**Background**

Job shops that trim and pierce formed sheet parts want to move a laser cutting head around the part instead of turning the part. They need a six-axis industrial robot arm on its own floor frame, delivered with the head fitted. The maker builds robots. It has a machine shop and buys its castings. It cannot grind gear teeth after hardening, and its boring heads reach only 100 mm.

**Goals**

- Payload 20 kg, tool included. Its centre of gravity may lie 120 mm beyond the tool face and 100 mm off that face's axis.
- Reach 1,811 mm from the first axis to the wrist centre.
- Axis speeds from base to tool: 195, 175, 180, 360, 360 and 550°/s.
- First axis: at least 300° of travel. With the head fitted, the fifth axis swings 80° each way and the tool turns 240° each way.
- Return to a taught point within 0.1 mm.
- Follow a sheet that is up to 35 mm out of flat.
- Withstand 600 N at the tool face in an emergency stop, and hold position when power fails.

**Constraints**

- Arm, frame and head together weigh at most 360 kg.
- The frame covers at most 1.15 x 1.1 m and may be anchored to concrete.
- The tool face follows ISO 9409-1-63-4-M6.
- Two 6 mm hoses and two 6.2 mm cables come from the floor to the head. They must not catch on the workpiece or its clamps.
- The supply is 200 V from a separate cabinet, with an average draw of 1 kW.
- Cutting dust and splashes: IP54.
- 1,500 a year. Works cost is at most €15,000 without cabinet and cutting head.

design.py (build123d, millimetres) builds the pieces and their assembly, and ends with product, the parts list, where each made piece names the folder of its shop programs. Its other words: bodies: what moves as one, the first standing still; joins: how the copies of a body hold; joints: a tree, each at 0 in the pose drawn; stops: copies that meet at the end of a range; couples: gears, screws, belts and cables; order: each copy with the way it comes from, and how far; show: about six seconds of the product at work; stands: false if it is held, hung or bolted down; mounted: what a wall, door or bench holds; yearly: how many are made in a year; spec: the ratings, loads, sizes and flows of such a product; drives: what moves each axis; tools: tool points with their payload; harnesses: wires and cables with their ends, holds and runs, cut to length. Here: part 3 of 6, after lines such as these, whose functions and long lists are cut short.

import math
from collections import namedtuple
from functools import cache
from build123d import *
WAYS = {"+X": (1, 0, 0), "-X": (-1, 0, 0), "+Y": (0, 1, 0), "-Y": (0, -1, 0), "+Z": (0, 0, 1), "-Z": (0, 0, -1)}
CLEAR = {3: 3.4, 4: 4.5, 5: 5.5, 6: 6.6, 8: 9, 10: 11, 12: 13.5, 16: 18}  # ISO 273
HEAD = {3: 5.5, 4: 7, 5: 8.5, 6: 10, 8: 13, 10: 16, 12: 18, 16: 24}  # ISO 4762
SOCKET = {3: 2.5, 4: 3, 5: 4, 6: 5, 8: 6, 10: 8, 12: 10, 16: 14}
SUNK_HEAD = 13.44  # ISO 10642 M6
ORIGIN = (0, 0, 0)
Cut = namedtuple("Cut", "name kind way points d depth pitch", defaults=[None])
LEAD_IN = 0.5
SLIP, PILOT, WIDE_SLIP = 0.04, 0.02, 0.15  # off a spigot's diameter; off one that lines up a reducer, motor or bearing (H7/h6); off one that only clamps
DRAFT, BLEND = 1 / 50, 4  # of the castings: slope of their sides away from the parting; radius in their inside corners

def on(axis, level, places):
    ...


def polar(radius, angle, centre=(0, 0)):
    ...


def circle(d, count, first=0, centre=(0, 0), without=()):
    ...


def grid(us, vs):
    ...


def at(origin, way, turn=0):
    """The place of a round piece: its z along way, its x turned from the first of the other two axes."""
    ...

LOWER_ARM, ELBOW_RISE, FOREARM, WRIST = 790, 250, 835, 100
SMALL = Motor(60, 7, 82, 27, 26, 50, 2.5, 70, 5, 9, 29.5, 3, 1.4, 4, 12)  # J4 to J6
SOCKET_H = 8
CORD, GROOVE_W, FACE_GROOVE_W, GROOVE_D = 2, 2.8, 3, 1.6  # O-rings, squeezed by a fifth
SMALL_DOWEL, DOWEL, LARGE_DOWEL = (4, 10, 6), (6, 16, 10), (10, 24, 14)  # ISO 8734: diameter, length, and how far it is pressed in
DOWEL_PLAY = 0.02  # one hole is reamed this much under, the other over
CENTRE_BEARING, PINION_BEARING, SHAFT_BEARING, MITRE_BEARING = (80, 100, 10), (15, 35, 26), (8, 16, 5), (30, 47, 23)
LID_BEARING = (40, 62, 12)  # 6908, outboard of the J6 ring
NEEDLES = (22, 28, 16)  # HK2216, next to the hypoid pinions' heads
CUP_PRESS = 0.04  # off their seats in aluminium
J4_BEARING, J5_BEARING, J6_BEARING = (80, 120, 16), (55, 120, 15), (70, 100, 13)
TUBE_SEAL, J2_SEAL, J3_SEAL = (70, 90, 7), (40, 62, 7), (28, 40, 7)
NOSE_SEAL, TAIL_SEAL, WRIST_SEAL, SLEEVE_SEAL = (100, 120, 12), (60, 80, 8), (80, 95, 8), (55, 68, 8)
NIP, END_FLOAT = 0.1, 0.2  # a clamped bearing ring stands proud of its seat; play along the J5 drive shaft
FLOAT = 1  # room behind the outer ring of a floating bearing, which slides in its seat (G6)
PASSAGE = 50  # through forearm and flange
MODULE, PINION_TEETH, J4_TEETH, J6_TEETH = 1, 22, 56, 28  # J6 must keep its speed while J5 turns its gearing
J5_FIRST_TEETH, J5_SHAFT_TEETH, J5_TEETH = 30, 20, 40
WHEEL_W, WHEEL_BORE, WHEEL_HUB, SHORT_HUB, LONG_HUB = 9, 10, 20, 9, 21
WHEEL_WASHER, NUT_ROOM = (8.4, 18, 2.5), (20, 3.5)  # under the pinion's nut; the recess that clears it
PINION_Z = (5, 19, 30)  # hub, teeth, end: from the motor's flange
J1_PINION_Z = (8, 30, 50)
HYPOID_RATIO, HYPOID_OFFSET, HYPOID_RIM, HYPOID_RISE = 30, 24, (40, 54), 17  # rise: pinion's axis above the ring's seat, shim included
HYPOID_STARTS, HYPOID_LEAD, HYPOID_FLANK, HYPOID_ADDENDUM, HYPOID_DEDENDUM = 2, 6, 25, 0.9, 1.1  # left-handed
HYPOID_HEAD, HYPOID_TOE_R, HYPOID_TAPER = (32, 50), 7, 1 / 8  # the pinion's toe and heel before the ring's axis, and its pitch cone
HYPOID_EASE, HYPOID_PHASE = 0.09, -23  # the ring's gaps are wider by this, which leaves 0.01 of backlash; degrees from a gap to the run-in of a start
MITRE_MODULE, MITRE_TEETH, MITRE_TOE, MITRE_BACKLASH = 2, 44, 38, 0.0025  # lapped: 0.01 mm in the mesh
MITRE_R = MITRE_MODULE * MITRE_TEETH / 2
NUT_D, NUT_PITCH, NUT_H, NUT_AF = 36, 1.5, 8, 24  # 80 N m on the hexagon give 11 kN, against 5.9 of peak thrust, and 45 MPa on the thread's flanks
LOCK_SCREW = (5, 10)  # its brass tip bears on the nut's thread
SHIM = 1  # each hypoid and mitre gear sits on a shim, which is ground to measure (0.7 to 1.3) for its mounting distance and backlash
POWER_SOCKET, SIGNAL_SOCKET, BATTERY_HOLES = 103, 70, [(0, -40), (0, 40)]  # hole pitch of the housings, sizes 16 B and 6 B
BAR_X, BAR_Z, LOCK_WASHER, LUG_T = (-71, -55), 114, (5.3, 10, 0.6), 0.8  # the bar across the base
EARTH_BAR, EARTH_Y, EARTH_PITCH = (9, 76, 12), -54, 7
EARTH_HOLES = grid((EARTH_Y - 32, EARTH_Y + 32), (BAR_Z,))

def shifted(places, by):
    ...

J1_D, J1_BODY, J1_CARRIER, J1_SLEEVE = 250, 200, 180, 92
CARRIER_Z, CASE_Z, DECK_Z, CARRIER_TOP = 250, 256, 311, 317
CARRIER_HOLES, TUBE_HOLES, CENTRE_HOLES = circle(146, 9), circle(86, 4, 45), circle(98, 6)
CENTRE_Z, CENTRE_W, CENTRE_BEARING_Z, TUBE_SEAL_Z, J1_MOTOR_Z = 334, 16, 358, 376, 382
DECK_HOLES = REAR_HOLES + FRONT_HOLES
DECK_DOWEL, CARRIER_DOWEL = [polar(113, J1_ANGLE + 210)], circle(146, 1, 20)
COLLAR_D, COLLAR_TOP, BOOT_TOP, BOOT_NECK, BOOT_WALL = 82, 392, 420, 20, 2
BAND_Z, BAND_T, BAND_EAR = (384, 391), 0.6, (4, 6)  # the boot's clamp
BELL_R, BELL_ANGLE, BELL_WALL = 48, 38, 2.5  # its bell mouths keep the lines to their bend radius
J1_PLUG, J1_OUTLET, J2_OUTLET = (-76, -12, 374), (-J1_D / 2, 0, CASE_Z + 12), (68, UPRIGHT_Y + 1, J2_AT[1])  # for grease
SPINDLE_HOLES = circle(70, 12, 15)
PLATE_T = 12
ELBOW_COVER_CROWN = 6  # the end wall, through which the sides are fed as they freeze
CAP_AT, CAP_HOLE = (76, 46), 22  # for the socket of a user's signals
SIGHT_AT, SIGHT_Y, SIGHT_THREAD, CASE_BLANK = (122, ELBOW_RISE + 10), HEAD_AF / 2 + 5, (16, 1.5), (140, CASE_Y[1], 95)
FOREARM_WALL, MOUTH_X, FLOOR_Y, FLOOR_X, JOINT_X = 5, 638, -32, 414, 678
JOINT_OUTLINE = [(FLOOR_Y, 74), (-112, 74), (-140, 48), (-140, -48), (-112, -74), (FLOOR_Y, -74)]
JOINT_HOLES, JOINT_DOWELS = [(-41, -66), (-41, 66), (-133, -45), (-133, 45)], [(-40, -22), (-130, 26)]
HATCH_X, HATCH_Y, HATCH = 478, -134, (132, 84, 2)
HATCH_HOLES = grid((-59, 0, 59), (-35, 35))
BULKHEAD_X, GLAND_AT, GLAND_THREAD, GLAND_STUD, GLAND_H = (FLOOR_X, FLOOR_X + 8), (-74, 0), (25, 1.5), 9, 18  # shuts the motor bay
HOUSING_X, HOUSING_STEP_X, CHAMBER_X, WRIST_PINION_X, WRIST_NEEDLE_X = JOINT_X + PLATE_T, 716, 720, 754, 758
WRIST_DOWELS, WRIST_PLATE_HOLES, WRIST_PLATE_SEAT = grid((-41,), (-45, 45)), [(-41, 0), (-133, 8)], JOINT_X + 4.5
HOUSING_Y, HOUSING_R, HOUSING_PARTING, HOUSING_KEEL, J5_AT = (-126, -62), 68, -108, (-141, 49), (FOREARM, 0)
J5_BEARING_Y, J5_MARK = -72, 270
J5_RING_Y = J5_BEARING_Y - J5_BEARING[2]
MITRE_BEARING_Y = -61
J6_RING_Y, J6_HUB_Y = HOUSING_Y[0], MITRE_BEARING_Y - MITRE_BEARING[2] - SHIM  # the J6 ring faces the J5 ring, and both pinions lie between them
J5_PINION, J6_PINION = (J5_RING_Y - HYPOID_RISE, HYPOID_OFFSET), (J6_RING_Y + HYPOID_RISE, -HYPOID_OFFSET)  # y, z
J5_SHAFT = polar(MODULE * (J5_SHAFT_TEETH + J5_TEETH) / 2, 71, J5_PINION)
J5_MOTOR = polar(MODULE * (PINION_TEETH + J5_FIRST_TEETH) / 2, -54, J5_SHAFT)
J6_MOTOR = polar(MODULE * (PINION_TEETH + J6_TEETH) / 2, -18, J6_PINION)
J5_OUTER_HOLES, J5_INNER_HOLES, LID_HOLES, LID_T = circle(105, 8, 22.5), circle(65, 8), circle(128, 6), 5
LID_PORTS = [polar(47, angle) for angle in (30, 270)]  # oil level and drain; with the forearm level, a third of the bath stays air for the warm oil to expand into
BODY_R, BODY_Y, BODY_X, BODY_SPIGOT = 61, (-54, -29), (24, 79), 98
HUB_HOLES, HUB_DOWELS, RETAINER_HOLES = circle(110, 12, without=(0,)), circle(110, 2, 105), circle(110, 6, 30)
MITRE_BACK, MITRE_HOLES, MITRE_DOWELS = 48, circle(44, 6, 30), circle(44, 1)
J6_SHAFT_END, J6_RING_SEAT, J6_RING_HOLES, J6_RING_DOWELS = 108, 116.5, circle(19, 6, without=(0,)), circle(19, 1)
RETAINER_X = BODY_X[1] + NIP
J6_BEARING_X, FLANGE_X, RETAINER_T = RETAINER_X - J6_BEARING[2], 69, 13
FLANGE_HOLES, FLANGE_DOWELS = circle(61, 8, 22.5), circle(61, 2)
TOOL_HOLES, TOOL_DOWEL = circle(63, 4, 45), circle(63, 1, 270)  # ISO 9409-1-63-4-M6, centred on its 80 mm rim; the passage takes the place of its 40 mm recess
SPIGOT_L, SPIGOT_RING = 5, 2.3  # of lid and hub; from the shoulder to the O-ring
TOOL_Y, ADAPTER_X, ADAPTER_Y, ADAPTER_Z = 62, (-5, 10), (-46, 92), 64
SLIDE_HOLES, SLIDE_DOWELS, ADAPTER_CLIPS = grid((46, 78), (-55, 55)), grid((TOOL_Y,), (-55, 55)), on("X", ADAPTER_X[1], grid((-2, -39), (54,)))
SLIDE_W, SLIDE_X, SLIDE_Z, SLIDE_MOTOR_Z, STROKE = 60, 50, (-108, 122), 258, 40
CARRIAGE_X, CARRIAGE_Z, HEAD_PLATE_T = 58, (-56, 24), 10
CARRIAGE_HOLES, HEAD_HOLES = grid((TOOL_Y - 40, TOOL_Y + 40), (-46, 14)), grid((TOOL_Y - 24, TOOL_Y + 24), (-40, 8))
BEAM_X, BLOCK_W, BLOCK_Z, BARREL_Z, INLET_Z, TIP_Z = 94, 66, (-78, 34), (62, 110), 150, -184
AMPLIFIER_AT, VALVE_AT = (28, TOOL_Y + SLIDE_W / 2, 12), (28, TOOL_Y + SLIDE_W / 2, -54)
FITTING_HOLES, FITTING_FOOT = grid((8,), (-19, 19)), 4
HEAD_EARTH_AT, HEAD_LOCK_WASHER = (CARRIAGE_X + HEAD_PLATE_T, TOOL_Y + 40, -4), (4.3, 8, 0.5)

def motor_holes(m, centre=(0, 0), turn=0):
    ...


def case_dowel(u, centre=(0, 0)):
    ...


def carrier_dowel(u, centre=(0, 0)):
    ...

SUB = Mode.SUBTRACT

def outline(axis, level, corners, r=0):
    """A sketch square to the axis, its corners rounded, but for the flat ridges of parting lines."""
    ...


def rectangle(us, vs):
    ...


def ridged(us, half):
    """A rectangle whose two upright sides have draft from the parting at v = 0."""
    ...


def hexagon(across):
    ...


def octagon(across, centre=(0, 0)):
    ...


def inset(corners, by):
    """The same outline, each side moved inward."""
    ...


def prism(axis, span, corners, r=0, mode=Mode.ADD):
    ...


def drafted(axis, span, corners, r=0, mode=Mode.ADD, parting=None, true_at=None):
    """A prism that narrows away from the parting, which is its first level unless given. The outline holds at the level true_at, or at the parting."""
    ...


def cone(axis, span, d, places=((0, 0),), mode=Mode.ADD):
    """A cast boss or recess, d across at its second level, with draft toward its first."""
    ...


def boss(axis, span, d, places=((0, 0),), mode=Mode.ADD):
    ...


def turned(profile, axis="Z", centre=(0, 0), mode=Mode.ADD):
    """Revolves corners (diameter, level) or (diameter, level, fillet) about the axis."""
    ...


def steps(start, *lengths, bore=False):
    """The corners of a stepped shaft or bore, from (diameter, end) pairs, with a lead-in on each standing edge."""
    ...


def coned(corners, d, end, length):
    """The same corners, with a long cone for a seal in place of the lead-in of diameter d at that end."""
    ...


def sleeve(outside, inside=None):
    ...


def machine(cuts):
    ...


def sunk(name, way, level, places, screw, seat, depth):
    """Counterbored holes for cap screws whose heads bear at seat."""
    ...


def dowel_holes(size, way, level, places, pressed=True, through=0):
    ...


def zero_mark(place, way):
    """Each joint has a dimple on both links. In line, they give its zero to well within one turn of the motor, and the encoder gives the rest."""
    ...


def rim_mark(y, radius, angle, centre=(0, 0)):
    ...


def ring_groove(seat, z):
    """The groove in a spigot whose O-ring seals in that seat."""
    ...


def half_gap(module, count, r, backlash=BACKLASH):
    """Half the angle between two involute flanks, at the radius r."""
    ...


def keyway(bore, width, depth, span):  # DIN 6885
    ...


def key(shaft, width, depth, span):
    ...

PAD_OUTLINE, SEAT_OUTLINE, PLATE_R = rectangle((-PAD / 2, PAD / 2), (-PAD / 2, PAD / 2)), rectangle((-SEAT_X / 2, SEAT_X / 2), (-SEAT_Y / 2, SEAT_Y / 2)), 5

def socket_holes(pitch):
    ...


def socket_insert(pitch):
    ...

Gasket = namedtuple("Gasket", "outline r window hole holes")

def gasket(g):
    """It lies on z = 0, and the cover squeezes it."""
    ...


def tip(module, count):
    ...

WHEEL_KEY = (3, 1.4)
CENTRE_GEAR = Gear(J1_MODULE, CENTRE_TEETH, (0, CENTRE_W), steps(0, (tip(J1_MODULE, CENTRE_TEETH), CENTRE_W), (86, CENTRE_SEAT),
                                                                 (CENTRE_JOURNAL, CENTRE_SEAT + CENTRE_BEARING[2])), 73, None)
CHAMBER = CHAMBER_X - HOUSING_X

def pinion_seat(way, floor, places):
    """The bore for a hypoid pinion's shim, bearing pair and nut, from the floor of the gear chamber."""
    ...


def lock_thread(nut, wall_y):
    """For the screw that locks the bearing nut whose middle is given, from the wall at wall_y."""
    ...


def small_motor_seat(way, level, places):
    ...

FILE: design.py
HATCH_OUTLINE = rectangle((-HATCH[0] / 2, HATCH[0] / 2), (-HATCH[1] / 2, HATCH[1] / 2))
HATCH_GASKET = Gasket(HATCH_OUTLINE, 8, inset(HATCH_OUTLINE, 13), CLEAR[4], HATCH_HOLES)


def make_hatch_gasket():
    return gasket(HATCH_GASKET)


def make_forearm_hatch():
    with BuildPart() as hatch:
        prism("Z", (0, HATCH[2]), HATCH_OUTLINE, 8)
        boss("Z", (0, HATCH[2]), CLEAR[4], HATCH_HOLES, SUB)
    return hatch.part


# ---------------------------------------------------------------- wrist
def shaft_seat(way, level, play=0):
    depth = SHAFT_BEARING[2] + play
    return [Cut("drive shaft bearing seat", "seat", way, on(way, level, [J5_SHAFT]), SHAFT_BEARING[1], depth),
            Cut("inner ring relief", "pocket", way, on(way, level - sum(WAYS[way]) * depth, [J5_SHAFT]), 13, 0.5)]

# each motor has three screws; the fourth corner of the J5 motor lies over the drive shaft
WRIST_MOTOR_HOLES = [p for c in (J5_MOTOR, J6_MOTOR) for k, p in enumerate(motor_holes(SMALL, c)) if k != 1]
WRIST_PLATE_CUTS = [*small_motor_seat("-X", JOINT_X, [J5_MOTOR, J6_MOTOR])[:2],
                    Cut("motor threads", "thread", "-X", on("X", JOINT_X, WRIST_MOTOR_HOLES), SMALL.screw, 8.5),
                    Cut("screw holes", "hole", "-X", on("X", JOINT_X, JOINT_HOLES), CLEAR[6], PLATE_T),
                    *sunk("plate screw", "-X", JOINT_X, WRIST_PLATE_HOLES, 4, WRIST_PLATE_SEAT, PLATE_T),
                    *shaft_seat("+X", HOUSING_X, END_FLOAT), dowel_holes(SMALL_DOWEL, "+X", HOUSING_X, WRIST_DOWELS, pressed=False),
                    dowel_holes(DOWEL, "-X", JOINT_X, JOINT_DOWELS, pressed=False), Cut("room for the pinion's nut", "pocket", "+X", on("X", HOUSING_X, [J6_PINION]), *NUT_ROOM)]


def make_wrist_motor_plate():
    with BuildPart() as plate:
        prism("X", (JOINT_X, HOUSING_X), JOINT_OUTLINE, 6)
        machine(WRIST_PLATE_CUTS)
    return plate.part


HOUSING_POCKETS = [[(x, side * z) for x, z in ((732, 48), (776, 48), (794, 63), (732, 64))] for side in (-1, 1)]  # they even out the walls


@cache
def wrist_housing_casting():
    outer, inner = HOUSING_Y[0] + 1, HOUSING_Y[1]
    mirrored = lambda upper: upper + [(y, -z) for y, z in upper[::-1]]
    side = lambda half, *ys: [(y, half + 0.8 - DRAFT * abs(y - HOUSING_PARTING)) for y in (ys[0], HOUSING_PARTING, ys[1])]
    section = lambda y, half: mirrored([*side(half, y, outer + 12), (outer, half - 12)])
    with BuildPart() as housing:
        prism("X", (HOUSING_X, WASHER_PAD_X), mirrored([*side(JOINT_OUTLINE[0][1], FLOOR_Y, JOINT_OUTLINE[1][0]), HOUSING_KEEL]), 6)
        drafted("Y", (-150, 0), rectangle((JOINT_X, WASHER_PAD_X - 0.1), (-100, 100)), mode=Mode.INTERSECT, parting=HOUSING_PARTING)
        loft([outline("X", x, section(*row), 5) for x, *row in ((HOUSING_STEP_X - 2, -50, 73.5), (726, -50, 73.5), (740, inner, 71), (FOREARM, inner, HOUSING_R - 1))], ruled=True)
        turned([(0, HOUSING_Y[0]), *[(2 * r, y) for y, r in side(HOUSING_R - 0.3, *HOUSING_Y)], (0, inner)], "Y", J5_AT)
        loft([outline("X", x, [(outer + 6, 46), (y, half), (y, -half), (outer + 6, -46)], 3) for x, y, half in
              ((HOUSING_STEP_X - 2, -139.5, 28.5), (726, -139.5, 28.5), (790, -128, 38.5))], ruled=True)  # swell over the wheels and the pinions' bearings
        cone("Y", (-150, HOUSING_Y[0]), LID_ROOM, [J5_AT], SUB)
        for pocket in HOUSING_POCKETS:
            drafted("Y", (-150, inner - 8), pocket, 4, SUB, true_at=outer)
    return housing.part


LID_ROOM, WASHER_PAD_X, WRIST_PINIONS = 2 * HOUSING_R + 2, HOUSING_STEP_X + 3, [J5_PINION, J6_PINION]
WRIST_NUTS = on("X", CHAMBER_X + NUT_H / 2, WRIST_PINIONS)
WRIST_HOUSING_CUTS = [
    Cut("J5 bearing seat", "seat", "-Y", on("Y", HOUSING_Y[0], [J5_AT]), J5_BEARING[1], J5_BEARING_Y - HOUSING_Y[0]),
    Cut("seal seat", "seat", "-Y", on("Y", J5_BEARING_Y, [J5_AT]), WRIST_SEAL[1], HOUSING_Y[1] - J5_BEARING_Y + 0.5),
    Cut("bearing threads", "thread", "+Y", on("Y", HOUSING_Y[1], shifted(J5_OUTER_HOLES, J5_AT)), 5, HOUSING_Y[1] - J5_BEARING_Y),
    Cut("lid threads", "thread", "-Y", on("Y", HOUSING_Y[0], shifted(LID_HOLES, J5_AT)), 4, 8),
    Cut("washer faces", "pocket", "+X", on("X", WASHER_PAD_X, JOINT_HOLES), 13.5, WASHER_PAD_X - HOUSING_STEP_X),
    Cut("oil way to the ring gears", "hole", "-X", [(HOUSING_X, -94, -2)], 8, 88),
    Cut("J5 wheel chamber", "pocket", "-X", [(HOUSING_X, *J5_PINION)], tip(MODULE, J5_TEETH) + 2, CHAMBER),
    Cut("J6 wheel chamber", "pocket", "-X", [(HOUSING_X, *J6_PINION)], NUT_D + 1, CHAMBER),  # the bearing nut, wider than the wheel, passes here
    Cut("oil way between the wheels", "pocket", "-X", [(HOUSING_X, -102, 0)], 28, 19),
    Cut("drive shaft chamber", "pocket", "-X", [(HOUSING_X, *J5_SHAFT)], tip(MODULE, J5_FIRST_TEETH) + 2, CHAMBER),
    Cut("motor pinion chambers", "pocket", "-X", on("X", HOUSING_X, [J5_MOTOR, J6_MOTOR]), 33, 25),
    Cut("screw holes", "hole", "-X", on("X", HOUSING_X, JOINT_HOLES), CLEAR[6], HOUSING_STEP_X - HOUSING_X),
    Cut("plate threads", "thread", "-X", on("X", HOUSING_X, WRIST_PLATE_HOLES), 4, 10),
    dowel_holes(SMALL_DOWEL, "-X", HOUSING_X, WRIST_DOWELS),
    *pinion_seat("-X", CHAMBER_X, WRIST_PINIONS), *[lock_thread(nut, HOUSING_KEEL[0]) for nut in WRIST_NUTS],
    Cut("needle bearing seat", "bore", "-X", on("X", WRIST_PINION_X + SHIM, WRIST_PINIONS), NEEDLES[1] - CUP_PRESS, WRIST_NEEDLE_X + NEEDLES[2] - WRIST_PINION_X - SHIM),
    Cut("pinion way", "pocket", "-X", on("X", WRIST_NEEDLE_X + NEEDLES[2], WRIST_PINIONS), NEEDLES[0] + 1, 14),
    *shaft_seat("-X", CHAMBER_X),
    rim_mark(HOUSING_Y[1] - 4, HOUSING_R - 0.2, J5_MARK, J5_AT),
]


def make_wrist_housing():
    with BuildPart() as housing:
        add(wrist_housing_casting())
        machine(WRIST_HOUSING_CUTS)
    return housing.part


LID_GROOVE, HUB_GROOVE = (J5_BEARING[1], -SPIGOT_RING), (BODY_SPIGOT, -BODY_Y[0] - SPIGOT_RING)
LID_SEAT, LID_BOSS = LID_BEARING[2] + FLOAT, (72, 18)
LID = [(J5_BEARING[1] - PILOT - 1, -SPIGOT_L), (J5_BEARING[1] - PILOT, LEAD_IN - SPIGOT_L), (J5_BEARING[1] - PILOT, 0), (2 * HOUSING_R, 0), (2 * HOUSING_R, LID_T - 0.5),
       (2 * HOUSING_R - 1, LID_T), (116, LID_T), (110, LID_T + 3), (LID_BOSS[0] + 4, LID_T + 3), (LID_BOSS[0], LID_BOSS[1] - 2), (LID_BOSS[0] - 4, LID_BOSS[1])], None
# the upper port fills and shows the level, the lower drains; two of the lid's screws, in the jacking threads, push it off
LID_CUTS = [Cut("screw holes", "hole", "+Z", on("Z", LID_T, LID_HOLES), CLEAR[4], LID_T), Cut("jacking threads", "thread", "+Z", on("Z", LID_T, circle(128, 2, 90)), 4, LID_T),
            Cut("room for the J6 ring", "pocket", "-Z", [(0, 0, -SPIGOT_L)], 2 * HYPOID_RIM[1] + 3, SPIGOT_L + 0.5),
            Cut("bearing seat", "seat", "-Z", [(0, 0, 0.5)], LID_BEARING[1] + PILOT, LID_SEAT - 0.5), Cut("inner ring relief", "pocket", "-Z", [(0, 0, LID_SEAT)], 54, 1),
            Cut("oil ports", "thread", "+Z", on("Z", LID_T + 3, LID_PORTS), 10, LID_T + 2.5, 1)]


def make_wrist_lid():
    with BuildPart() as lid:
        sleeve(*LID)
        ring_groove(*LID_GROOVE)
        machine(LID_CUTS)
    return lid.part


# z outward along the J5 axis, from the wrist centre
J5_HUB = (coned(steps(-BODY_Y[0] - SPIGOT_L, (BODY_SPIGOT - SLIP, -BODY_Y[0]), (2 * BODY_R, -HOUSING_Y[1] - 1), (WRIST_SEAL[0], -J5_BEARING_Y), (J5_BEARING[0], -J6_HUB_Y - 0.4)),
                WRIST_SEAL[0], -J5_BEARING_Y, 3),
          steps(-BODY_Y[0] - SPIGOT_L, (56, 57), (41, -MITRE_BEARING_Y), (MITRE_BEARING[1], -J6_HUB_Y - 0.4), bore=True))
HUB_SEAT = 56.8
J5_HUB_CUTS = [*sunk("body screw", "+Z", -HOUSING_Y[1] - 1, HUB_HOLES, 4, HUB_SEAT, 7), dowel_holes(SMALL_DOWEL, "+Z", -HOUSING_Y[1] - 1, HUB_DOWELS, pressed=False, through=7),
               Cut("ring gear threads", "thread", "+Z", on("Z", -J5_BEARING_Y, J5_INNER_HOLES), 5, 11)]


def make_j5_hub():
    with BuildPart() as hub:
        sleeve(*J5_HUB)
        ring_groove(*HUB_GROOVE)
        machine(J5_HUB_CUTS)
    return hub.part


J6_SHAFT = steps(MITRE_BACK - 4, (20 - SLIP, MITRE_BACK), (54, MITRE_BACK + 7), (36, -MITRE_BEARING_Y - SHIM), (MITRE_BEARING[0], J6_SHAFT_END)), None
# five screws clamp the ring gear, and one dowel, a slip fit in the ring, clocks it
J6_SHAFT_CUTS = [Cut("mitre gear threads", "thread", "-Z", on("Z", MITRE_BACK, MITRE_HOLES), 5, 7), dowel_holes(SMALL_DOWEL, "-Z", MITRE_BACK, MITRE_DOWELS, through=7),
                 Cut("ring gear threads", "thread", "+Z", on("Z", J6_SHAFT_END, J6_RING_HOLES), 5, 13), dowel_holes(DOWEL, "+Z", J6_SHAFT_END, J6_RING_DOWELS)]


def make_j6_shaft():
    with BuildPart() as shaft:
        sleeve(*J6_SHAFT)
        machine(J6_SHAFT_CUTS)
    return shaft.part


@cache
def wrist_body_casting():
    with BuildPart() as disc:
        turned([(0, BODY_Y[0] - 9), (2 * BODY_R, BODY_Y[0] - 9), (2 * BODY_R, BODY_Y[1] + 0.5, 7), (0, BODY_Y[1] + 0.5)], "Y")
        prism("X", (-100, 100), ridged((-100, BODY_Y[1] - 2), 100), mode=Mode.INTERSECT)
    with BuildPart() as body:
        turned([(0, BODY_X[0]), (56, BODY_X[0]), (85, BODY_X[0] + 1, 4), (2 * BODY_R - 6, 40, 8), (2 * BODY_R, BODY_X[1]), (0, BODY_X[1])], "X")
        add(disc.part)
        loft([outline("X", x, ridged((BODY_Y[0] - 9, BODY_Y[1] - 4), half), 3) for x, half in ((10, 57), (BODY_X[1], 50))])
        prism("Y", (-80, BODY_Y[0]), rectangle((-100, 100), (-100, 100)), mode=SUB)
    return body.part


SLEEVE_SEAL_X = BODY_X[0] + 3
WRIST_BODY_CUTS = [
    Cut("hub seat", "seat", "-Y", [(0, BODY_Y[0], 0)], BODY_SPIGOT, 18.5),
    Cut("hub threads", "thread", "-Y", on("Y", BODY_Y[0], HUB_HOLES), 4, 10.5),
    dowel_holes(SMALL_DOWEL, "-Y", BODY_Y[0], HUB_DOWELS), rim_mark(BODY_Y[0] + 4, BODY_R, J5_MARK),
    Cut("J6 bearing seat", "seat", "+X", [(BODY_X[1], 0, 0)], J6_BEARING[1], J6_BEARING[2] - NIP),
    Cut("mitre gear room", "pocket", "+X", [(J6_BEARING_X, 0, 0)], 93, J6_BEARING_X - SLEEVE_SEAL_X - SLEEVE_SEAL[2]),
    Cut("seal seat", "seat", "+X", [(SLEEVE_SEAL_X + SLEEVE_SEAL[2], 0, 0)], SLEEVE_SEAL[1], SLEEVE_SEAL[2]),
    Cut("passage", "pocket", "+X", [(SLEEVE_SEAL_X, 0, 0)], SLEEVE_SEAL[0] + 1.5, 4),
]


def make_wrist_body():
    with BuildPart() as body:
        add(wrist_body_casting())
        machine(WRIST_BODY_CUTS)
    return body.part


RETAINER = steps(0, (2 * BODY_R - 1, RETAINER_T)), steps(0, (89, RETAINER_T - WRIST_SEAL[2]), (WRIST_SEAL[1], RETAINER_T), bore=True)
RETAINER_SEAT = 8
RETAINER_DOWELS = circle(110, 2, 60)  # they centre its seal on the flange
RETAINER_CUTS = [*sunk("screw", "+Z", RETAINER_T, RETAINER_HOLES, 4, RETAINER_SEAT, RETAINER_T), zero_mark((-51, 0, RETAINER_T), "+Z"),
                 dowel_holes(SMALL_DOWEL, "-Z", 0, RETAINER_DOWELS, pressed=False)]
WRIST_BODY_CUTS += [Cut("retainer threads", "thread", "+X", on("X", BODY_X[1], RETAINER_HOLES), 4, 10), dowel_holes(SMALL_DOWEL, "+X", BODY_X[1], RETAINER_DOWELS)]


def make_j6_retainer():
    with BuildPart() as retainer:
        sleeve(*RETAINER)
        machine(RETAINER_CUTS)
    return retainer.part


# z = 0 on the tool face
FLANGE_BACK, FLANGE_SEAT = FLANGE_X + 0.4 - WRIST, -9  # it stands clear of the hollow gear, and clamps the bearing
FLANGE = coned(steps(FLANGE_BACK, (J6_BEARING[0], RETAINER_X - WRIST), (WRIST_SEAL[0], 0)), WRIST_SEAL[0], 0, 2.5), steps(FLANGE_BACK, (PASSAGE, 0), bore=True)
FLANGE_CUTS = [*sunk("gear screw", "+Z", 0, FLANGE_HOLES, 4, FLANGE_SEAT, WRIST - FLANGE_X), Cut("tool threads", "thread", "+Z", on("Z", 0, TOOL_HOLES), 6, 11),
               dowel_holes(DOWEL, "+Z", 0, TOOL_DOWEL, pressed=False), dowel_holes(SMALL_DOWEL, "-Z", FLANGE_BACK, FLANGE_DOWELS), zero_mark((-WRIST_SEAL[0] / 2, 0, -6.3), "-X")]


def make_tool_flange():
    with BuildPart() as flange:
        sleeve(*FLANGE)
        machine(FLANGE_CUTS)
    return flange.part


# z along J6, from the wrist centre
LINER_Z, LINER_BORE, LINER_PRESS = (BODY_X[0] - 3, WRIST - 1), PASSAGE - 5, 0.2  # it ends under the tool face
LINER = ([*steps(LINER_Z[0], (SLEEVE_SEAL[0], BODY_X[0]), (PASSAGE + LINER_PRESS, BODY_X[0] + 24))[:-1], *steps(BODY_X[0] + 26, (PASSAGE - 0.2, LINER_Z[1]))[1:]],
         [(LINER_BORE + 6, LINER_Z[0]), (LINER_BORE + 2, LINER_Z[0] + 1.5), (LINER_BORE, LINER_Z[0] + 5), (LINER_BORE, LINER_Z[1] - 2), (LINER_BORE + 1.5, LINER_Z[1])])


def make_wrist_liner():  # its flared mouths keep the tool's lines off the metal edges
    with BuildPart() as liner:
        sleeve(*LINER)
    return liner.part


# ---------------------------------------------------------------- tool plates
ADAPTER_OUTLINE, ADAPTER_SEAT = rectangle(ADAPTER_Y, (-ADAPTER_Z, ADAPTER_Z)), 3.5
LINER_COLLAR, LINER_END = (53, 1.5), ADAPTER_X[1] + 2
ADAPTER_LINER = ([(LINER_COLLAR[0] - 0.6, 0.2), (LINER_COLLAR[0], 0.5), LINER_COLLAR, (PASSAGE + LINER_PRESS, LINER_COLLAR[1]), (PASSAGE + LINER_PRESS, ADAPTER_X[1]), (PASSAGE - 0.6, LINER_END)],
                 [(LINER_BORE + 1.5, 0.2), (LINER_BORE, 2), (LINER_BORE, LINER_END - 3), (LINER_BORE + 1, LINER_END - 1), (LINER_BORE + 3, LINER_END)])
ADAPTER_CUTS = [Cut("flange seat", "seat", "-X", [(ADAPTER_X[0], 0, 0)], WRIST_SEAL[0] + SLIP, -ADAPTER_X[0]),
                Cut("room for the liner's collar", "pocket", "-X", [ORIGIN], LINER_COLLAR[0] + 1, LINER_COLLAR[1]),
                Cut("passage", "seat", "-X", [(LINER_COLLAR[1], 0, 0)], PASSAGE, ADAPTER_X[1] - LINER_COLLAR[1] + 0.5),
                Cut("slide holes", "hole", "-X", on("X", ADAPTER_X[0], SLIDE_HOLES), CLEAR[5], ADAPTER_X[1] - ADAPTER_X[0]),
                Cut("clip threads", "thread", (1, 0, 0), ADAPTER_CLIPS, 6, ADAPTER_X[1] - ADAPTER_X[0]),
                *sunk("flange screw", "+X", ADAPTER_X[1], TOOL_HOLES, 6, ADAPTER_SEAT, ADAPTER_X[1]),
                dowel_holes(DOWEL, "-X", 0, TOOL_DOWEL), dowel_holes(SMALL_DOWEL, "+X", ADAPTER_X[1], SLIDE_DOWELS)]


def make_tool_adapter():
    with BuildPart() as plate:
        prism("X", ADAPTER_X, ADAPTER_OUTLINE, 8)
        machine(ADAPTER_CUTS)
    return plate.part


def make_adapter_liner():  # carries the wrist's lining on through the adapter
    with BuildPart() as liner:
        sleeve(*ADAPTER_LINER)
    return liner.part


HEAD_PLATE_OUTLINE = rectangle((TOOL_Y - 46, TOOL_Y + 46), CARRIAGE_Z)
HEAD_PLATE_SEAT = CARRIAGE_X + 5.2
HEAD_PLATE_CUTS = [*sunk("head screw", "-X", CARRIAGE_X, HEAD_HOLES, 5, HEAD_PLATE_SEAT, HEAD_PLATE_T),
                   Cut("carriage holes", "hole", "-X", on("X", CARRIAGE_X, CARRIAGE_HOLES), CLEAR[5], HEAD_PLATE_T),
                   Cut("earth thread", "thread", "+X", [HEAD_EARTH_AT], 4, HEAD_PLATE_T)]


def make_head_plate():
    with BuildPart() as plate:
        prism("X", (CARRIAGE_X, CARRIAGE_X + HEAD_PLATE_T), HEAD_PLATE_OUTLINE, PLATE_R)
        machine(HEAD_PLATE_CUTS)
    return plate.part


# ---------------------------------------------------------------- bought: servo motors
@cache
def make_motor_stator(m):
    half = m.size / 2
    with BuildPart() as stator:
        prism("Z", (-m.flange, 0), rectangle((-half, half), (-half, half)), m.size / 8)
        prism("Z", (-m.stator, -m.flange), octagon(m.size - 1), 3)
        sleeve(steps(-1, (m.spigot - PILOT, m.spigot_h)))
        boss("Z", (-m.stator + 8, -m.flange - 4), 0.55 * m.size + 1, mode=SUB)
        boss("Z", (-m.stator, m.spigot_h), m.shaft + 3.06, mode=SUB)
        boss("Z", (-m.flange, 0), CLEAR[m.screw], motor_holes(m), SUB)
    return stator.part


def rotor_cuts(m):
    return [Cut("end thread", "thread", "+Z", [(0, 0, m.shaft_l)], m.end_screw, 2.5 * m.end_screw)]


@cache
def make_motor_rotor(m):
    with BuildPart() as rotor:
        sleeve(steps(-m.stator - m.brake - 10, (m.shaft + 3, -m.stator - 12), (0.6 * m.size, -m.stator - 8), (m.shaft + 3, -m.stator + 8.1),
                     (0.55 * m.size, -m.flange - 4.1), (m.shaft + 3, shoulder(m)), (m.shaft - 0.01, m.shaft_l)))  # brake disc, magnets, keyed end
        key(m.shaft, m.key, m.key_depth, (shoulder(m) + 3, m.shaft_l - 2))
        machine(rotor_cuts(m))
    return rotor.part


def shoulder(m):
    return PINION_Z[0] if m is SMALL else J1_PINION_Z[0]


@cache
def make_motor_brake(m):
    with BuildPart() as brake:
        prism("Z", (-m.stator - m.brake, -m.stator), octagon(m.size - 3), 3)
        boss("Z", (-m.stator - 12.3, -m.stator - 7.7), 0.6 * m.size + 2, mode=SUB)
        boss("Z", (-m.stator - m.brake, -m.stator), m.shaft + 5, mode=SUB)
    return brake.part


@cache
def make_motor_encoder(m):
    back = -m.stator - m.brake
    with BuildPart() as encoder:
        boss("Z", (back - 14, back), 0.55 * m.size)
        boss("Z", (back - 11, back), m.shaft + 4, mode=SUB)
    return encoder.part


def sockets(m, rear=False):
    """The mouths of the power and encoder sockets, and the way they face."""
    back = -m.stator - m.brake
    if rear:
        return [(0, side * 13, back - m.cap - SOCKET_H) for side in (1, -1)], "-Z"
    return [(0.42 * m.size + SOCKET_H, side * (m.plug / 2 + 5), back - m.cap / 2) for side in (1, -1)], "+X"


@cache
def make_motor_cap(m, rear=False):
    back, half = -m.stator - m.brake, 0.42 * m.size
    mouths, way = sockets(m, rear)
    with BuildPart() as cap:
        prism("Z", (back - m.cap, back), rectangle((-half, half), (-half, half)))
        chamfer(cap.edges().filter_by(Axis.Z), m.size / 7)
        fillet(cap.edges().group_by(Axis.Z)[0], 3)
        boss("Z", (back - m.cap + 3, back), 2 * half - 6, mode=SUB)
        for mouth, d in zip(mouths, (m.plug, 12)):
            with Locations(at(mouth, way)):
                Cylinder(d / 2, SOCKET_H + 1, align=(Align.CENTER, Align.CENTER, Align.MAX))
    return cap.part


# ---------------------------------------------------------------- bought: cycloidal reducers
def groove(d, z, play=PILOT):
    return [(d, z - GROOVE_W / 2), (d + play - 2 * GROOVE_D, z - GROOVE_W / 2), (d + play - 2 * GROOVE_D, z + GROOVE_W / 2), (d, z + GROOVE_W / 2)]


def race(d, z0, z1, ridge, play=0):
    """Where two rings run on each other: the rolling elements are drawn as a ridge."""
    z = (z0 + z1) / 2
    return [(d + play, z0), (d + play, z - ridge), (d + play + 2 * ridge, z), (d + play, z + ridge), (d + play, z1)]


J1_CASE_CUTS = [Cut("turret threads", "thread", "+Z", on("Z", DECK_Z, DECK_HOLES), 10, 20), dowel_holes(LARGE_DOWEL, "+Z", DECK_Z, DECK_DOWEL),
                Cut("grease outlet", "thread", "-X", [J1_OUTLET], 10, 10, 1), Cut("grease way", "hole", "-X", [J1_OUTLET], 6, (J1_D - J1_CARRIER) / 2 + 1)]
J1_CARRIER_SEAT = CARRIER_TOP - 13
J1_CARRIER_CUTS = [*sunk("base screw", "+Z", CARRIER_TOP, CARRIER_HOLES, 12, J1_CARRIER_SEAT, CARRIER_TOP - CARRIER_Z),
                   Cut("tube threads", "thread", "-Z", on("Z", CARRIER_Z, TUBE_HOLES), 5, 10), dowel_holes(LARGE_DOWEL, "-Z", CARRIER_Z, CARRIER_DOWEL, pressed=False)]
J1_SLEEVE_CUTS = [Cut("gear threads", "thread", "+Z", on("Z", CENTRE_Z, CENTRE_HOLES), 5, 11)]


def make_j1_reducer_case():
    with BuildPart() as case:
        sleeve([(J1_D - 4, CASE_Z), (J1_D, CASE_Z + 2), (J1_D, DECK_Z), (J1_BODY - PILOT, DECK_Z), *groove(J1_BODY - PILOT, DECK_Z + 4),
                (J1_BODY - PILOT, DECK_Z + 7), (J1_BODY - 2, DECK_Z + 8)], race(J1_CARRIER - PILOT, CASE_Z, DECK_Z + 8, 8, 0.1))
        machine(J1_CASE_CUTS)
    return case.part


def make_j1_reducer_carrier():
    with BuildPart() as carrier:
        sleeve([(J1_CARRIER - PILOT, CARRIER_Z), *race(J1_CARRIER - PILOT, CASE_Z, DECK_Z + 8, 8)[1:-1], (J1_CARRIER - PILOT, CARRIER_TOP)],
               [(TUBE_SEAL[0] + 2, CARRIER_Z), (TUBE_SEAL[0] + SLIP, CARRIER_Z + 3), (TUBE_SEAL[0] + SLIP, CARRIER_TOP - 21), *race(J1_SLEEVE, CARRIER_TOP - 21, CARRIER_TOP, 4, 0.1)])
        machine(J1_CARRIER_CUTS)
    return carrier.part


def make_j1_reducer_sleeve():
    with BuildPart() as gear:
        sleeve([*race(J1_SLEEVE, CARRIER_TOP - 20, CARRIER_TOP - 1, 4)[:-1], (J1_SLEEVE, CARRIER_TOP + 2), (110, CARRIER_TOP + 2), (110, CENTRE_Z),
                (CENTRE_GEAR.bore - SLIP, CENTRE_Z), (CENTRE_GEAR.bore - SLIP, CENTRE_Z + 3)], [(71, CARRIER_TOP - 20), (71, CENTRE_Z + 3)])
        machine(J1_SLEEVE_CUTS)
    return gear.part


def case_seat(u):
    return u.flange - u.screw - 1


def make_reducer_case(u):
    body = u.body - u.play
    with BuildPart() as case:
        sleeve([(body - 2, -u.back), (body, 1 - u.back), *groove(body, -6, u.play), (body, 0), (u.d, 0), (u.d, u.flange - 1), (u.d - 2, u.flange), (body, u.flange), (body, u.front)],
               race(u.carrier - WIDE_SLIP, -u.back, u.front, 7, 0.1))
        machine([*sunk("case screw", "+Z", u.flange, circle(u.holes, u.count), u.screw, case_seat(u), u.flange), dowel_holes(DOWEL, "-Z", 0, case_dowel(u), pressed=False)])
    return case.part


def carrier_cuts(u):
    return [Cut("arm threads", "thread", "+Z", on("Z", u.face, circle(u.out_holes, u.out_count)), u.out_screw, 22), dowel_holes(DOWEL, "+Z", u.face, carrier_dowel(u), pressed=False)]


def make_reducer_carrier(u):
    d = u.carrier - WIDE_SLIP
    with BuildPart() as carrier:
        sleeve([*race(d, -u.back, u.front, 7)[:-1], (d, u.face - 1), (d - 2, u.face)], [*race(u.gear, -u.back, 20, 4, 0.1)[:-1], (u.gear + 0.1, u.face)])
        machine(carrier_cuts(u))
    return carrier.part


def input_seat(u):
    return u.motor_z + u.motor.shaft_l + 8


def make_reducer_input(u):
    m = u.motor
    start, end = u.motor_z + shoulder(m), u.motor_z + m.shaft_l + GROOVE_D  # an O-ring on the shaft's end keeps the grease out of the keyway
    with BuildPart() as gear:
        sleeve([(u.gear - 2, start), (u.gear, start + 1), *race(u.gear, -u.back, 20, 4)[1:]],
               [(m.shaft, start), (m.shaft, end), (CLEAR[m.end_screw], end), (CLEAR[m.end_screw], input_seat(u)), (HEAD[m.end_screw] + 2, input_seat(u)), (HEAD[m.end_screw] + 2, 20)])
        keyway(m.shaft, m.key, m.key_depth, (start, end))
    return gear.part


# ---------------------------------------------------------------- bought: lapped hypoid and mitre sets
def pitch_radius(s):
    """Of a hypoid pinion, s before the ring's axis."""
    return HYPOID_TOE_R + HYPOID_TAPER * (s - HYPOID_HEAD[0])


def hypoid_gap(ease=0):
    """The corners of a tooth gap: along the pinion's axis, and above the pitch line."""
    flank = [(HYPOID_LEAD / HYPOID_STARTS / 4 + ease / 2 + h * math.tan(math.radians(HYPOID_FLANK)), h) for h in (-HYPOID_DEDENDUM, HYPOID_ADDENDUM + 0.4)]
    return [(side * w, h) for side in (1, -1) for w, h in flank[::side]]


def hypoid_rim():
    """The corners of a ring gear's rim; z = 0 lies one shim behind its back."""
    face = [(2 * r, HYPOID_RISE - pitch_radius(math.sqrt(r ** 2 - HYPOID_OFFSET ** 2)) + HYPOID_ADDENDUM) for r in HYPOID_RIM[::-1]]
    return [(face[0][0], SHIM), *face]


def crown():
    """Each gap is the track that the pinion's thread leaves in the turning ring."""
    gap = Solid.make_loft([Rot(0, 0, -360 * s / HYPOID_RATIO / HYPOID_LEAD)
                           * Wire.make_polygon([(w - s, HYPOID_OFFSET, HYPOID_RISE - pitch_radius(s) + h) for w, h in hypoid_gap(HYPOID_EASE)])
                           for s in range(HYPOID_HEAD[0] - 4, HYPOID_HEAD[1] + 3, HYPOID_LEAD)])
    with PolarLocations(0, HYPOID_STARTS * HYPOID_RATIO):
        add(gap, mode=SUB)


RING_WEB, J6_HUB_D = 5, 36


def hypoid_ring(hub, holes):
    with BuildPart() as ring:
        turned([*hub, *hypoid_rim(), (2 * HYPOID_RIM[0], RING_WEB), (hub[0][0], RING_WEB)])
        boss("Z", (0, RING_WEB), CLEAR[5], holes, SUB)
        crown()
    return ring.part


def make_j4_hypoid_ring():
    return hypoid_ring([(TAIL_SEAL[0] + SLIP, SHIM)], SPINDLE_HOLES)


def make_j5_hypoid_ring():
    end = J5_RING_Y - J6_HUB_Y
    return hypoid_ring([(J6_HUB_D + 3, end), (J5_BEARING[0] - SLIP, end), (J5_BEARING[0] - SLIP, SHIM)], J5_INNER_HOLES)


J6_RING_WEB = (-J6_RING_Y - J6_RING_SEAT, -J6_RING_Y - J6_SHAFT_END - 0.5)
J6_RING_CUTS = [Cut("jacking thread", "thread", "-Z", [(0, 0, J6_RING_WEB[0])], 6, J6_RING_WEB[1] - J6_RING_WEB[0])]  # a screw in it pushes the ring off its shaft


def make_j6_hypoid_ring():
    """The hollow stub on its back runs in the lid's bearing, and the screws are reached through it."""
    (seat, floor), end = J6_RING_WEB, J6_HUB_Y - J6_RING_Y
    bore, stub, back = MITRE_BEARING[0] + PILOT, LID_BEARING[0] + 0.01, -LID_BEARING[2]
    with BuildPart() as ring:
        turned([(0, seat), (30, seat), (30, back), (stub - 2 * LEAD_IN, back), (stub, back + LEAD_IN), (stub, 0), (45, 0), (45, SHIM), *hypoid_rim(),
                (2 * HYPOID_RIM[0], 7), (56, 7), (J6_HUB_D, floor), (J6_HUB_D, end), (bore + 2 * LEAD_IN, end), (bore, end - LEAD_IN), (bore, floor), (0, floor)])
        boss("Z", (seat, floor), CLEAR[5], J6_RING_HOLES, SUB)
        boss("Z", (seat, floor), DOWEL[0] + DOWEL_PLAY, J6_RING_DOWELS, SUB)
        machine(J6_RING_CUTS)
        crown()
    return ring.part


def pinion_thread(hub):
    start = -PINION_BEARING[2] - hub - WHEEL_W + 1
    return start, start - WHEEL_WASHER[2] - 9


def make_hypoid_pinion(reach, hub, turn):
    """z = 0 on the bearing's shoulder, reach before the ring's axis. The needles run on the neck, and the head passes through them."""
    start, end = pinion_thread(hub)
    (toe, heel), run_in, neck = HYPOID_HEAD, HYPOID_HEAD[1] + 2, NEEDLES[0] - 0.01
    with BuildPart() as pinion:
        sleeve([*steps(end, (8, start), (WHEEL_BORE - 0.01, 0.5 - PINION_BEARING[2]), (PINION_BEARING[0], 0), (neck, reach))[:-2], (neck, reach - heel - 7),
                (16, reach - heel - 3), (16, reach - heel - 0.5), *[(2 * (pitch_radius(s) + HYPOID_ADDENDUM), reach - s) for s in (heel, toe + 2)], (2 * HYPOID_TOE_R - 3, reach - toe)])
        key(WHEEL_BORE, *WHEEL_KEY, (start + 1, start + 13))
        path = Wire([Edge.make_helix(HYPOID_LEAD * math.hypot(1, HYPOID_TAPER), HYPOID_LEAD, pitch_radius(s), (0, 0, reach - s), angle=-math.degrees(math.atan(HYPOID_TAPER)), lefthand=True)
                     for s in range(run_in, toe, -HYPOID_LEAD)])
        gap = Solid.sweep(outline("Y", 0, [(pitch_radius(run_in) + h, reach - run_in + w) for w, h in hypoid_gap()]), path, is_frenet=True)
        with PolarLocations(0, HYPOID_STARTS, turn):
            add(gap, mode=SUB)
    return pinion.part


def mitre_rim():
    """Heel root, heel tip, toe tip and toe root of a mitre gear whose apex is the origin."""
    k, c = MITRE_TOE / MITRE_R, MITRE_MODULE * math.sqrt(0.5)
    heel = [(MITRE_R - 1.6 * c, MITRE_R + 1.6 * c), (MITRE_R + c, MITRE_R - c)]
    return [(2 * r, z) for r, z in heel + [(k * r, k * z) for r, z in heel[::-1]]]

def mitre_teeth():
    """The flanks are involutes on the back cone, and taper to the apex."""
    c = math.sqrt(0.5)

    def flank(side):
        radii = [MITRE_R / c + h * MITRE_MODULE for h in (-1.25, 0, 1.2)]
        cone = [Vector(*polar(r * c, side * half_gap(MITRE_MODULE, MITRE_TEETH / c, r, MITRE_BACKLASH) / c), 2 * MITRE_R - r * c) for r in radii]
        return [p * (2 * MITRE_R / (p.X + p.Z)) for p in cone]

    def section(k):
        left, right = ([p * k for p in flank(side)[::side]] for side in (1, -1))
        return Wire([Edge.make_three_point_arc(*left), Edge.make_line(left[-1], right[0]), Edge.make_three_point_arc(*right), Edge.make_line(right[-1], left[0])])

    gap = Solid.make_loft([section(k) for k in (MITRE_TOE / MITRE_R - 0.01, 1.01)], ruled=True)
    with PolarLocations(0, MITRE_TEETH):
        add(gap, mode=SUB)


MITRE_WEB = 5


def make_mitre_driver():
    rim = mitre_rim()
    with BuildPart() as gear:
        turned([(20, MITRE_BACK), (rim[0][0] - 4, MITRE_BACK), *rim, (rim[-1][0] - 8, MITRE_BACK - MITRE_WEB), (20, MITRE_BACK - MITRE_WEB)])
        boss("Z", (MITRE_BACK - MITRE_WEB, MITRE_BACK), CLEAR[5], MITRE_HOLES, SUB)
        boss("Z", (MITRE_BACK - MITRE_WEB, MITRE_BACK), SMALL_DOWEL[0] - DOWEL_PLAY, MITRE_DOWELS, SUB)
        mitre_teeth()
    return gear.part


MITRE_CUTS = [Cut("flange threads", "thread", "+Z", on("Z", FLANGE_X, FLANGE_HOLES), 4, 10), dowel_holes(SMALL_DOWEL, "+Z", FLANGE_X, FLANGE_DOWELS)]


def make_hollow_mitre_gear():
    rim = mitre_rim()[::-1]
    with BuildPart() as gear:
        sleeve([(SLEEVE_SEAL[0] - 2, BODY_X[0]), (SLEEVE_SEAL[0], BODY_X[0] + 2), (SLEEVE_SEAL[0], rim[0][1] + 1), (rim[0][0] - 2, rim[0][1] + 1), *rim, (78, 49), (78, J6_BEARING_X - SHIM),
                (J6_BEARING[0] - SLIP, J6_BEARING_X - SHIM), (J6_BEARING[0] - SLIP, FLANGE_X)], steps(BODY_X[0], (PASSAGE, FLANGE_X), bore=True))
        machine(MITRE_CUTS)
        mitre_teeth()
    return gear.part


# ---------------------------------------------------------------- bought: bearings, seals and fittings
J5_BEARING_SEAT = J5_BEARING[2] - 5.4


@cache
def make_outer_ring(size):
    bore, d, width = size
    with BuildPart() as ring:
        sleeve(steps(0, (d, width)), race(rolling_circle(size), 0, width, min(width / 4, (d - bore) / 10), 0.08))
        if size == J5_BEARING:
            machine(sunk("screw", "+Z", width, J5_OUTER_HOLES, 5, J5_BEARING_SEAT, width))
    return ring.part


@cache
def make_inner_ring(size):
    bore, d, width = size
    with BuildPart() as ring:
        sleeve(race(rolling_circle(size), 0, width, min(width / 4, (d - bore) / 10)), [(bore, 0), (bore, width)])
        if size == J5_BEARING:
            boss("Z", (0, width), CLEAR[5], J5_INNER_HOLES, SUB)
    return ring.part


def rolling_circle(size):
    return 85 if size == J5_BEARING else (size[0] + size[1]) / 2


@cache
def make_lip_seal(size):
    """The air side lies on z = 0."""
    bore, d, width = size
    section = [(0.9, 0), (1, 0.1), (1, 1), (0.75, 1), (0.75, 0.3), (0.35, 0.3), (0.35, 0.95), (0.2, 0.95), (0, 0.75), (0, 0.7), (0.15, 0.3), (0.15, 0)]
    with BuildPart() as seal:
        turned([(bore + a * (d - bore), b * width) for a, b in section])
    return seal.part


@cache
def make_o_ring(middle):
    with BuildPart() as ring:
        Torus(middle / 2, CORD / 2)
    return ring.part


@cache
def make_cap_screw(d, length):
    with BuildPart() as screw:
        sleeve([(0.8 * d, -length), (d, 0.1 * d - length), (d, 0), (HEAD[d], 0), (HEAD[d], 0.9 * d), (HEAD[d] - 0.2 * d, d)])
        prism("Z", (0.45 * d, d), hexagon(SOCKET[d]), mode=SUB)
    return screw.part


@cache
def make_cover_screw():
    with BuildPart() as screw:
        sleeve([(4.8, -16), (6, -15.4), (6, (6 - SUNK_HEAD) / 2), (SUNK_HEAD, 0)])
        prism("Z", (-2.5, 0), hexagon(4), mode=SUB)
    return screw.part


@cache
def make_washer(bore, d, t):
    with BuildPart() as washer:
        sleeve([(d, 0), (d, t)], [(bore, 0), (bore, t)])
    return washer.part


@cache
def make_nut(d, across, height):
    with BuildPart() as nut:
        prism("Z", (0, height), hexagon(across))
        boss("Z", (0, height), d, mode=SUB)
    return nut.part


@cache
def make_lock_nut():  # ISO 7040 M6
    with BuildPart() as nut:
        add(make_nut(6, 10, 5.2))
        sleeve([(9.4, 5.2), (8, 7)], [(6, 5.2), (6, 7)])
    return nut.part


@cache
def make_rod(d, start, end):
    with BuildPart() as rod:
        sleeve(steps(start, (d, end)))
    return rod.part


@cache
def make_diamond_pin(size):  # its head bears only across the line to the round pin or spigot, which lies along x
    d, length, held = size
    with BuildPart() as pin:
        add(make_rod(d + 0.01, -held, length - held))
        turned(rectangle((0.94 * d, 2 * d), (0, 0.1 * d)), mode=SUB)  # grinding relief
        for side in (-1, 1):
            prism("Z", (0, length - held), [(side * x * d, y * d) for x, y in ((0.14, 0.5), (0.38, 0), (0.14, -0.5), (1, -0.5), (1, 0.5))], mode=SUB)
    return pin.part


@cache
def make_taper_plug():  # DIN 906 M10 x 1
    with BuildPart() as plug:
        sleeve(steps(-8, (10, 0)))
        prism("Z", (-4, 0), hexagon(5), mode=SUB)
    return plug.part


@cache
def make_lock_screw():
    d, length = LOCK_SCREW
    with BuildPart() as screw:
        sleeve(steps(0, (0.7 * d, 1.5), (d, length)))
        prism("Z", (length - 3, length), hexagon(d / 2), mode=SUB)
    return screw.part


@cache
def make_oil_plug():  # DIN 908 M10 x 1
    with BuildPart() as plug:
        sleeve(steps(-8, (10, 0), (14, 3)))
        prism("Z", (-2, 3), hexagon(5), mode=SUB)
    return plug.part


def make_eyebolt():  # DIN 580 M8
    with BuildPart() as bolt:
        sleeve([(6.6, -13), (8, -12.3), (8, 0), (20, 0), (20, 3), (6, 6)])
        with Locations(at((0, 0, 18), "+X")):
            Torus(14, 4)
    return bolt.part


@cache
def make_buffer(d, height, stud):
    with BuildPart() as buffer:
        sleeve([(stud[0], -stud[1]), (stud[0], 0), (d, 0), (d, height, d // 10)])
        prism("Z", (height - 6, height), hexagon(8), mode=SUB)
    return buffer.part


@cache
def make_sight_glass():
    with BuildPart() as glass:
        sleeve(steps(-8, (SIGHT_THREAD[0], 0), (22, 2)))
        prism("Z", (2, 7), hexagon(18))
        boss("Z", (6, 7), 12, mode=SUB)
        boss("Z", (-8, 3), 11, mode=SUB)
    return glass.part


def make_harness_boot():  # wraps round the laid harness and closes the cable tube
    inside = [(COLLAR_D - 0.4, J1_MOTOR_Z + 1), (COLLAR_D - 0.4, COLLAR_TOP + 1), (BOOT_NECK, BOOT_TOP - 8), (BOOT_NECK, BOOT_TOP)]
    with BuildPart() as boot:
        sleeve([(d + 2 * BOOT_WALL, z + lift) for (d, z), lift in zip(inside, (0, 1.2, 1.2, 0))], inside)
    return boot.part


def make_boot_clamp():  # squeezes the boot's wall by a fifth
    bore, (height, width) = COLLAR_D + 1.6 * BOOT_WALL, BAND_EAR
    with BuildPart() as band:
        boss("Z", BAND_Z, bore + 2 * BAND_T)
        prism("Z", BAND_Z, rectangle((-bore / 2 - height, 0), (-width / 2, width / 2)), 1)
        boss("Z", BAND_Z, bore, mode=SUB)
    return band.part


def make_bay_gland():  # its halves close round the harness, whose cores are potted in their sleeve here
    with BuildPart() as gland:
        sleeve(steps(-GLAND_STUD, (GLAND_THREAD[0], 0), (28, GLAND_H)))
        prism("Z", (0, 6), hexagon(30))
        turned([(0, -GLAND_STUD), (20, -GLAND_STUD), (10, 2), (10, GLAND_H - 2), (14, GLAND_H), (0, GLAND_H)], mode=SUB)
    return gland.part


def make_earth_bar():
    depth, length, height = EARTH_BAR
    ways = [EARTH_Y + EARTH_PITCH * k for k in range(-3, 4)]
    with BuildPart() as bar:
        prism("X", (-depth, 0), shifted(rectangle((-length / 2, length / 2), (-height / 2, height / 2)), (EARTH_Y, BAR_Z)))
        boss("X", (-depth - 3, -depth), 6, grid(ways, (BAR_Z,)))  # terminal screws
        boss("X", (-depth, 0), CLEAR[5], EARTH_HOLES, SUB)
    return bar.part


AIR_STUD = 11


@cache
def make_blanking_cap():  # its bead snaps behind the cover's wall
    wall = ELBOW_COVER_CROWN
    with BuildPart() as cap:
        sleeve([(CAP_HOLE - 1.5, -wall - 4.5), (CAP_HOLE + 0.7, -wall - 0.6), (CAP_HOLE + 0.7, -wall), (CAP_HOLE - 0.2, -wall), (CAP_HOLE - 0.2, 0), (32, 0), (31, 13, 2)])
        boss("Z", (-wall - 4.5, 10), CAP_HOLE - 4, mode=SUB)
    return cap.part


def make_air_fitting():
    with BuildPart() as fitting:
        sleeve(steps(-AIR_STUD, (8, 0), (13, 16)), [(4, -AIR_STUD), (4, 16)])
        prism("Z", (0, 7), hexagon(14))
    return fitting.part


CLIP_T, CLIP_W, CLIP_TAB = 2, 15, 10


def clip_eye(d):
    return d / 2 + CLIP_TAB, 0, d / 2 + CLIP_T


@cache
def make_clip(d):
    """The screw stands on the z axis, and the bundle runs along y."""
    x, _, z = clip_eye(d)
    with BuildPart() as clip:
        boss("Y", (-CLIP_W / 2, CLIP_W / 2), d + 2 * CLIP_T - 0.2, [(x, z)])
        prism("Z", (0, CLIP_T), rectangle((-7, x + 2), (-CLIP_W / 2, CLIP_W / 2)))
        boss("Y", (-CLIP_W / 2, CLIP_W / 2), d, [(x, z)], SUB)
        boss("Z", (0, CLIP_T), CLEAR[6], mode=SUB)
    return clip.part


# The loops at J2 and J3 lie loose in cloth sleeves, which are gathered into their clips; between the cuffs they have no creases
# By the clip's size: the sleeve's bore, the gathered length of its cuff, and the degrees by which that turns toward the loop
SLEEVES, BUNDLE, CLOTH, CUFF_LAP, PLEATS = {34: (52, 50, 24), 23: (46, 32, 0)}, 16.5, 0.8, 8, 7
CUFF_NECK = CLIP_W / 2 + 1


def pleated(d, depth, turn):
    crests = [polar(d / 2 - depth * (k % 2), turn + 180 * k / PLEATS) for k in range(2 * PLEATS)]
    return Face(Wire([Edge.make_spline([Vector(p) for p in crests], periodic=True)]))


def cuff_station(d, share=1):
    _, length, bend = SLEEVES[d]
    half_turn = Rot(0, share * bend / 2, 0)
    return Pos(0, 0, CUFF_NECK) * half_turn * Pos(0, 0, share * length) * half_turn


@cache
def make_sleeve_cuff(d):
    """Its neck lies in the clip, on the z axis, and its hem laps the sleeve."""
    neck, wide = d - 0.1, SLEEVES[d][0] + 4 * CLOTH
    with BuildPart() as hem:
        sleeve([(wide - 4, -2), (wide, 0), (wide, CUFF_LAP)], [(0, -2), (0, 1), (wide - 2 * CLOTH, 1), (wide - 2 * CLOTH, CUFF_LAP)])
    with BuildPart() as cuff:
        loft([cuff_station(d, share) * pleated(neck - 2 + girth * (wide - neck), depth, 24 * share) for share, girth, depth in ((0, 0, 1), (0.35, 0.5, 4), (0.7, 0.9, 3.5), (1, 1, 0.3))])
        sleeve([(BUNDLE + 3, -CLIP_W), (neck, -CUFF_NECK), (neck, CUFF_NECK + 4)])
        add(cuff_station(d) * hem.part)
        loft([cuff_station(d, share) * Face(Wire.make_circle((BUNDLE + share * (neck - BUNDLE)) / 2)) for share in (0, 0.55, 1.1)], mode=SUB)
        boss("Z", (-CLIP_W, CUFF_NECK), BUNDLE, mode=SUB)
    return cuff.part


BELL_BORE, BELL_EYE, BELL_FOOT = 15, (20, 0, 22), 6


def make_guide_clamp():
    """It stands like a clip."""
    x, _, z = BELL_EYE
    span = (-CLIP_W / 2, CLIP_W / 2)
    with BuildPart() as clamp:
        prism("Y", span, [(-8, 0), (x + 9, 0), (x + 9, z), (x - 9, z), (x - 12, BELL_FOOT), (-8, BELL_FOOT)], 1.5)
        boss("Y", span, BELL_BORE + 4 * BELL_WALL, [(x, z)])
        boss("Y", span, BELL_BORE, [(x, z)], SUB)
        boss("Z", (0, BELL_FOOT), CLEAR[6], mode=SUB)
    return clamp.part


@cache
def make_bell_mouth():
    inner, outer = ([polar(r, 180 - BELL_ANGLE * k / 2, (BELL_BORE / 2 + BELL_R, CLIP_W / 2)) for k in range(3)] for r in (BELL_R, BELL_R - BELL_WALL))
    with BuildPart() as mouth:
        with BuildSketch(Plane.XZ):
            with BuildLine():
                ThreePointArc(*inner)
                ThreePointArc(*outer)
                Line(inner[0], outer[0])
                SagittaArc(inner[-1], outer[-1], BELL_WALL / 2)
            make_face()
        revolve()
    return mouth.part


SOCKET_INSERT = 10
BATTERY_CUTS = [Cut("panel threads", "thread", "+Z", on("Z", 0, BATTERY_HOLES), 4, 8)]


def socket_cuts(pitch):
    return [Cut("panel threads", "thread", "+Z", on("Z", 0, socket_holes(pitch)), 4, 8)]


def make_panel_socket(pitch):
    with BuildPart() as socket:
        prism("Z", (-8, 0), rectangle((-21.5, 21.5), (-pitch / 2 - 5, pitch / 2 + 5)), 4)
        prism("Z", (-29, -8), inset(socket_insert(pitch), -4.5), 5)
        for side in (-1, 1):  # locking levers
            prism("Z", (-26, -16), rectangle((-28, 28), sorted((side * (pitch / 2 - 22), side * (pitch / 2 + 8)))), 6)
        prism("Z", (0, SOCKET_INSERT), socket_insert(pitch), 3)
        prism("Z", (-29, -14), socket_insert(pitch), 3, SUB)
        machine(socket_cuts(pitch))
    return socket.part


def make_battery_box():
    with BuildPart() as box:
        prism("Z", (-22, 0), rectangle((-34, 34), (-33, 33)), 3)
        prism("Z", (-8, 0), rectangle((-8, 8), (-46, 46)), 3)
        machine(BATTERY_CUTS)
    return box.part


# ---------------------------------------------------------------- bought: height slide and cutting head
SLIDE_Y = (TOOL_Y - SLIDE_W / 2, TOOL_Y + SLIDE_W / 2)
SLIDE_AXIS, BEAM = (34, TOOL_Y), (BEAM_X, TOOL_Y)
SLIDE_CUTS = [Cut("adapter threads", "thread", "-X", on("X", ADAPTER_X[1], SLIDE_HOLES), 5, 11.5), dowel_holes(SMALL_DOWEL, "-X", ADAPTER_X[1], SLIDE_DOWELS, pressed=False),
              Cut("side threads", "thread", "+Y", on("Y", SLIDE_Y[1], [p for c in (AMPLIFIER_AT, VALVE_AT) for p in shifted(FITTING_HOLES, c[::2])]), 4, 8)]
CARRIAGE_CUTS = [Cut("plate threads", "thread", "+X", on("X", CARRIAGE_X, CARRIAGE_HOLES), 5, 7.5)]
BLOCK_CUTS = [Cut("plate threads", "thread", "-X", on("X", CARRIAGE_X + HEAD_PLATE_T, HEAD_HOLES), 5, 11)]
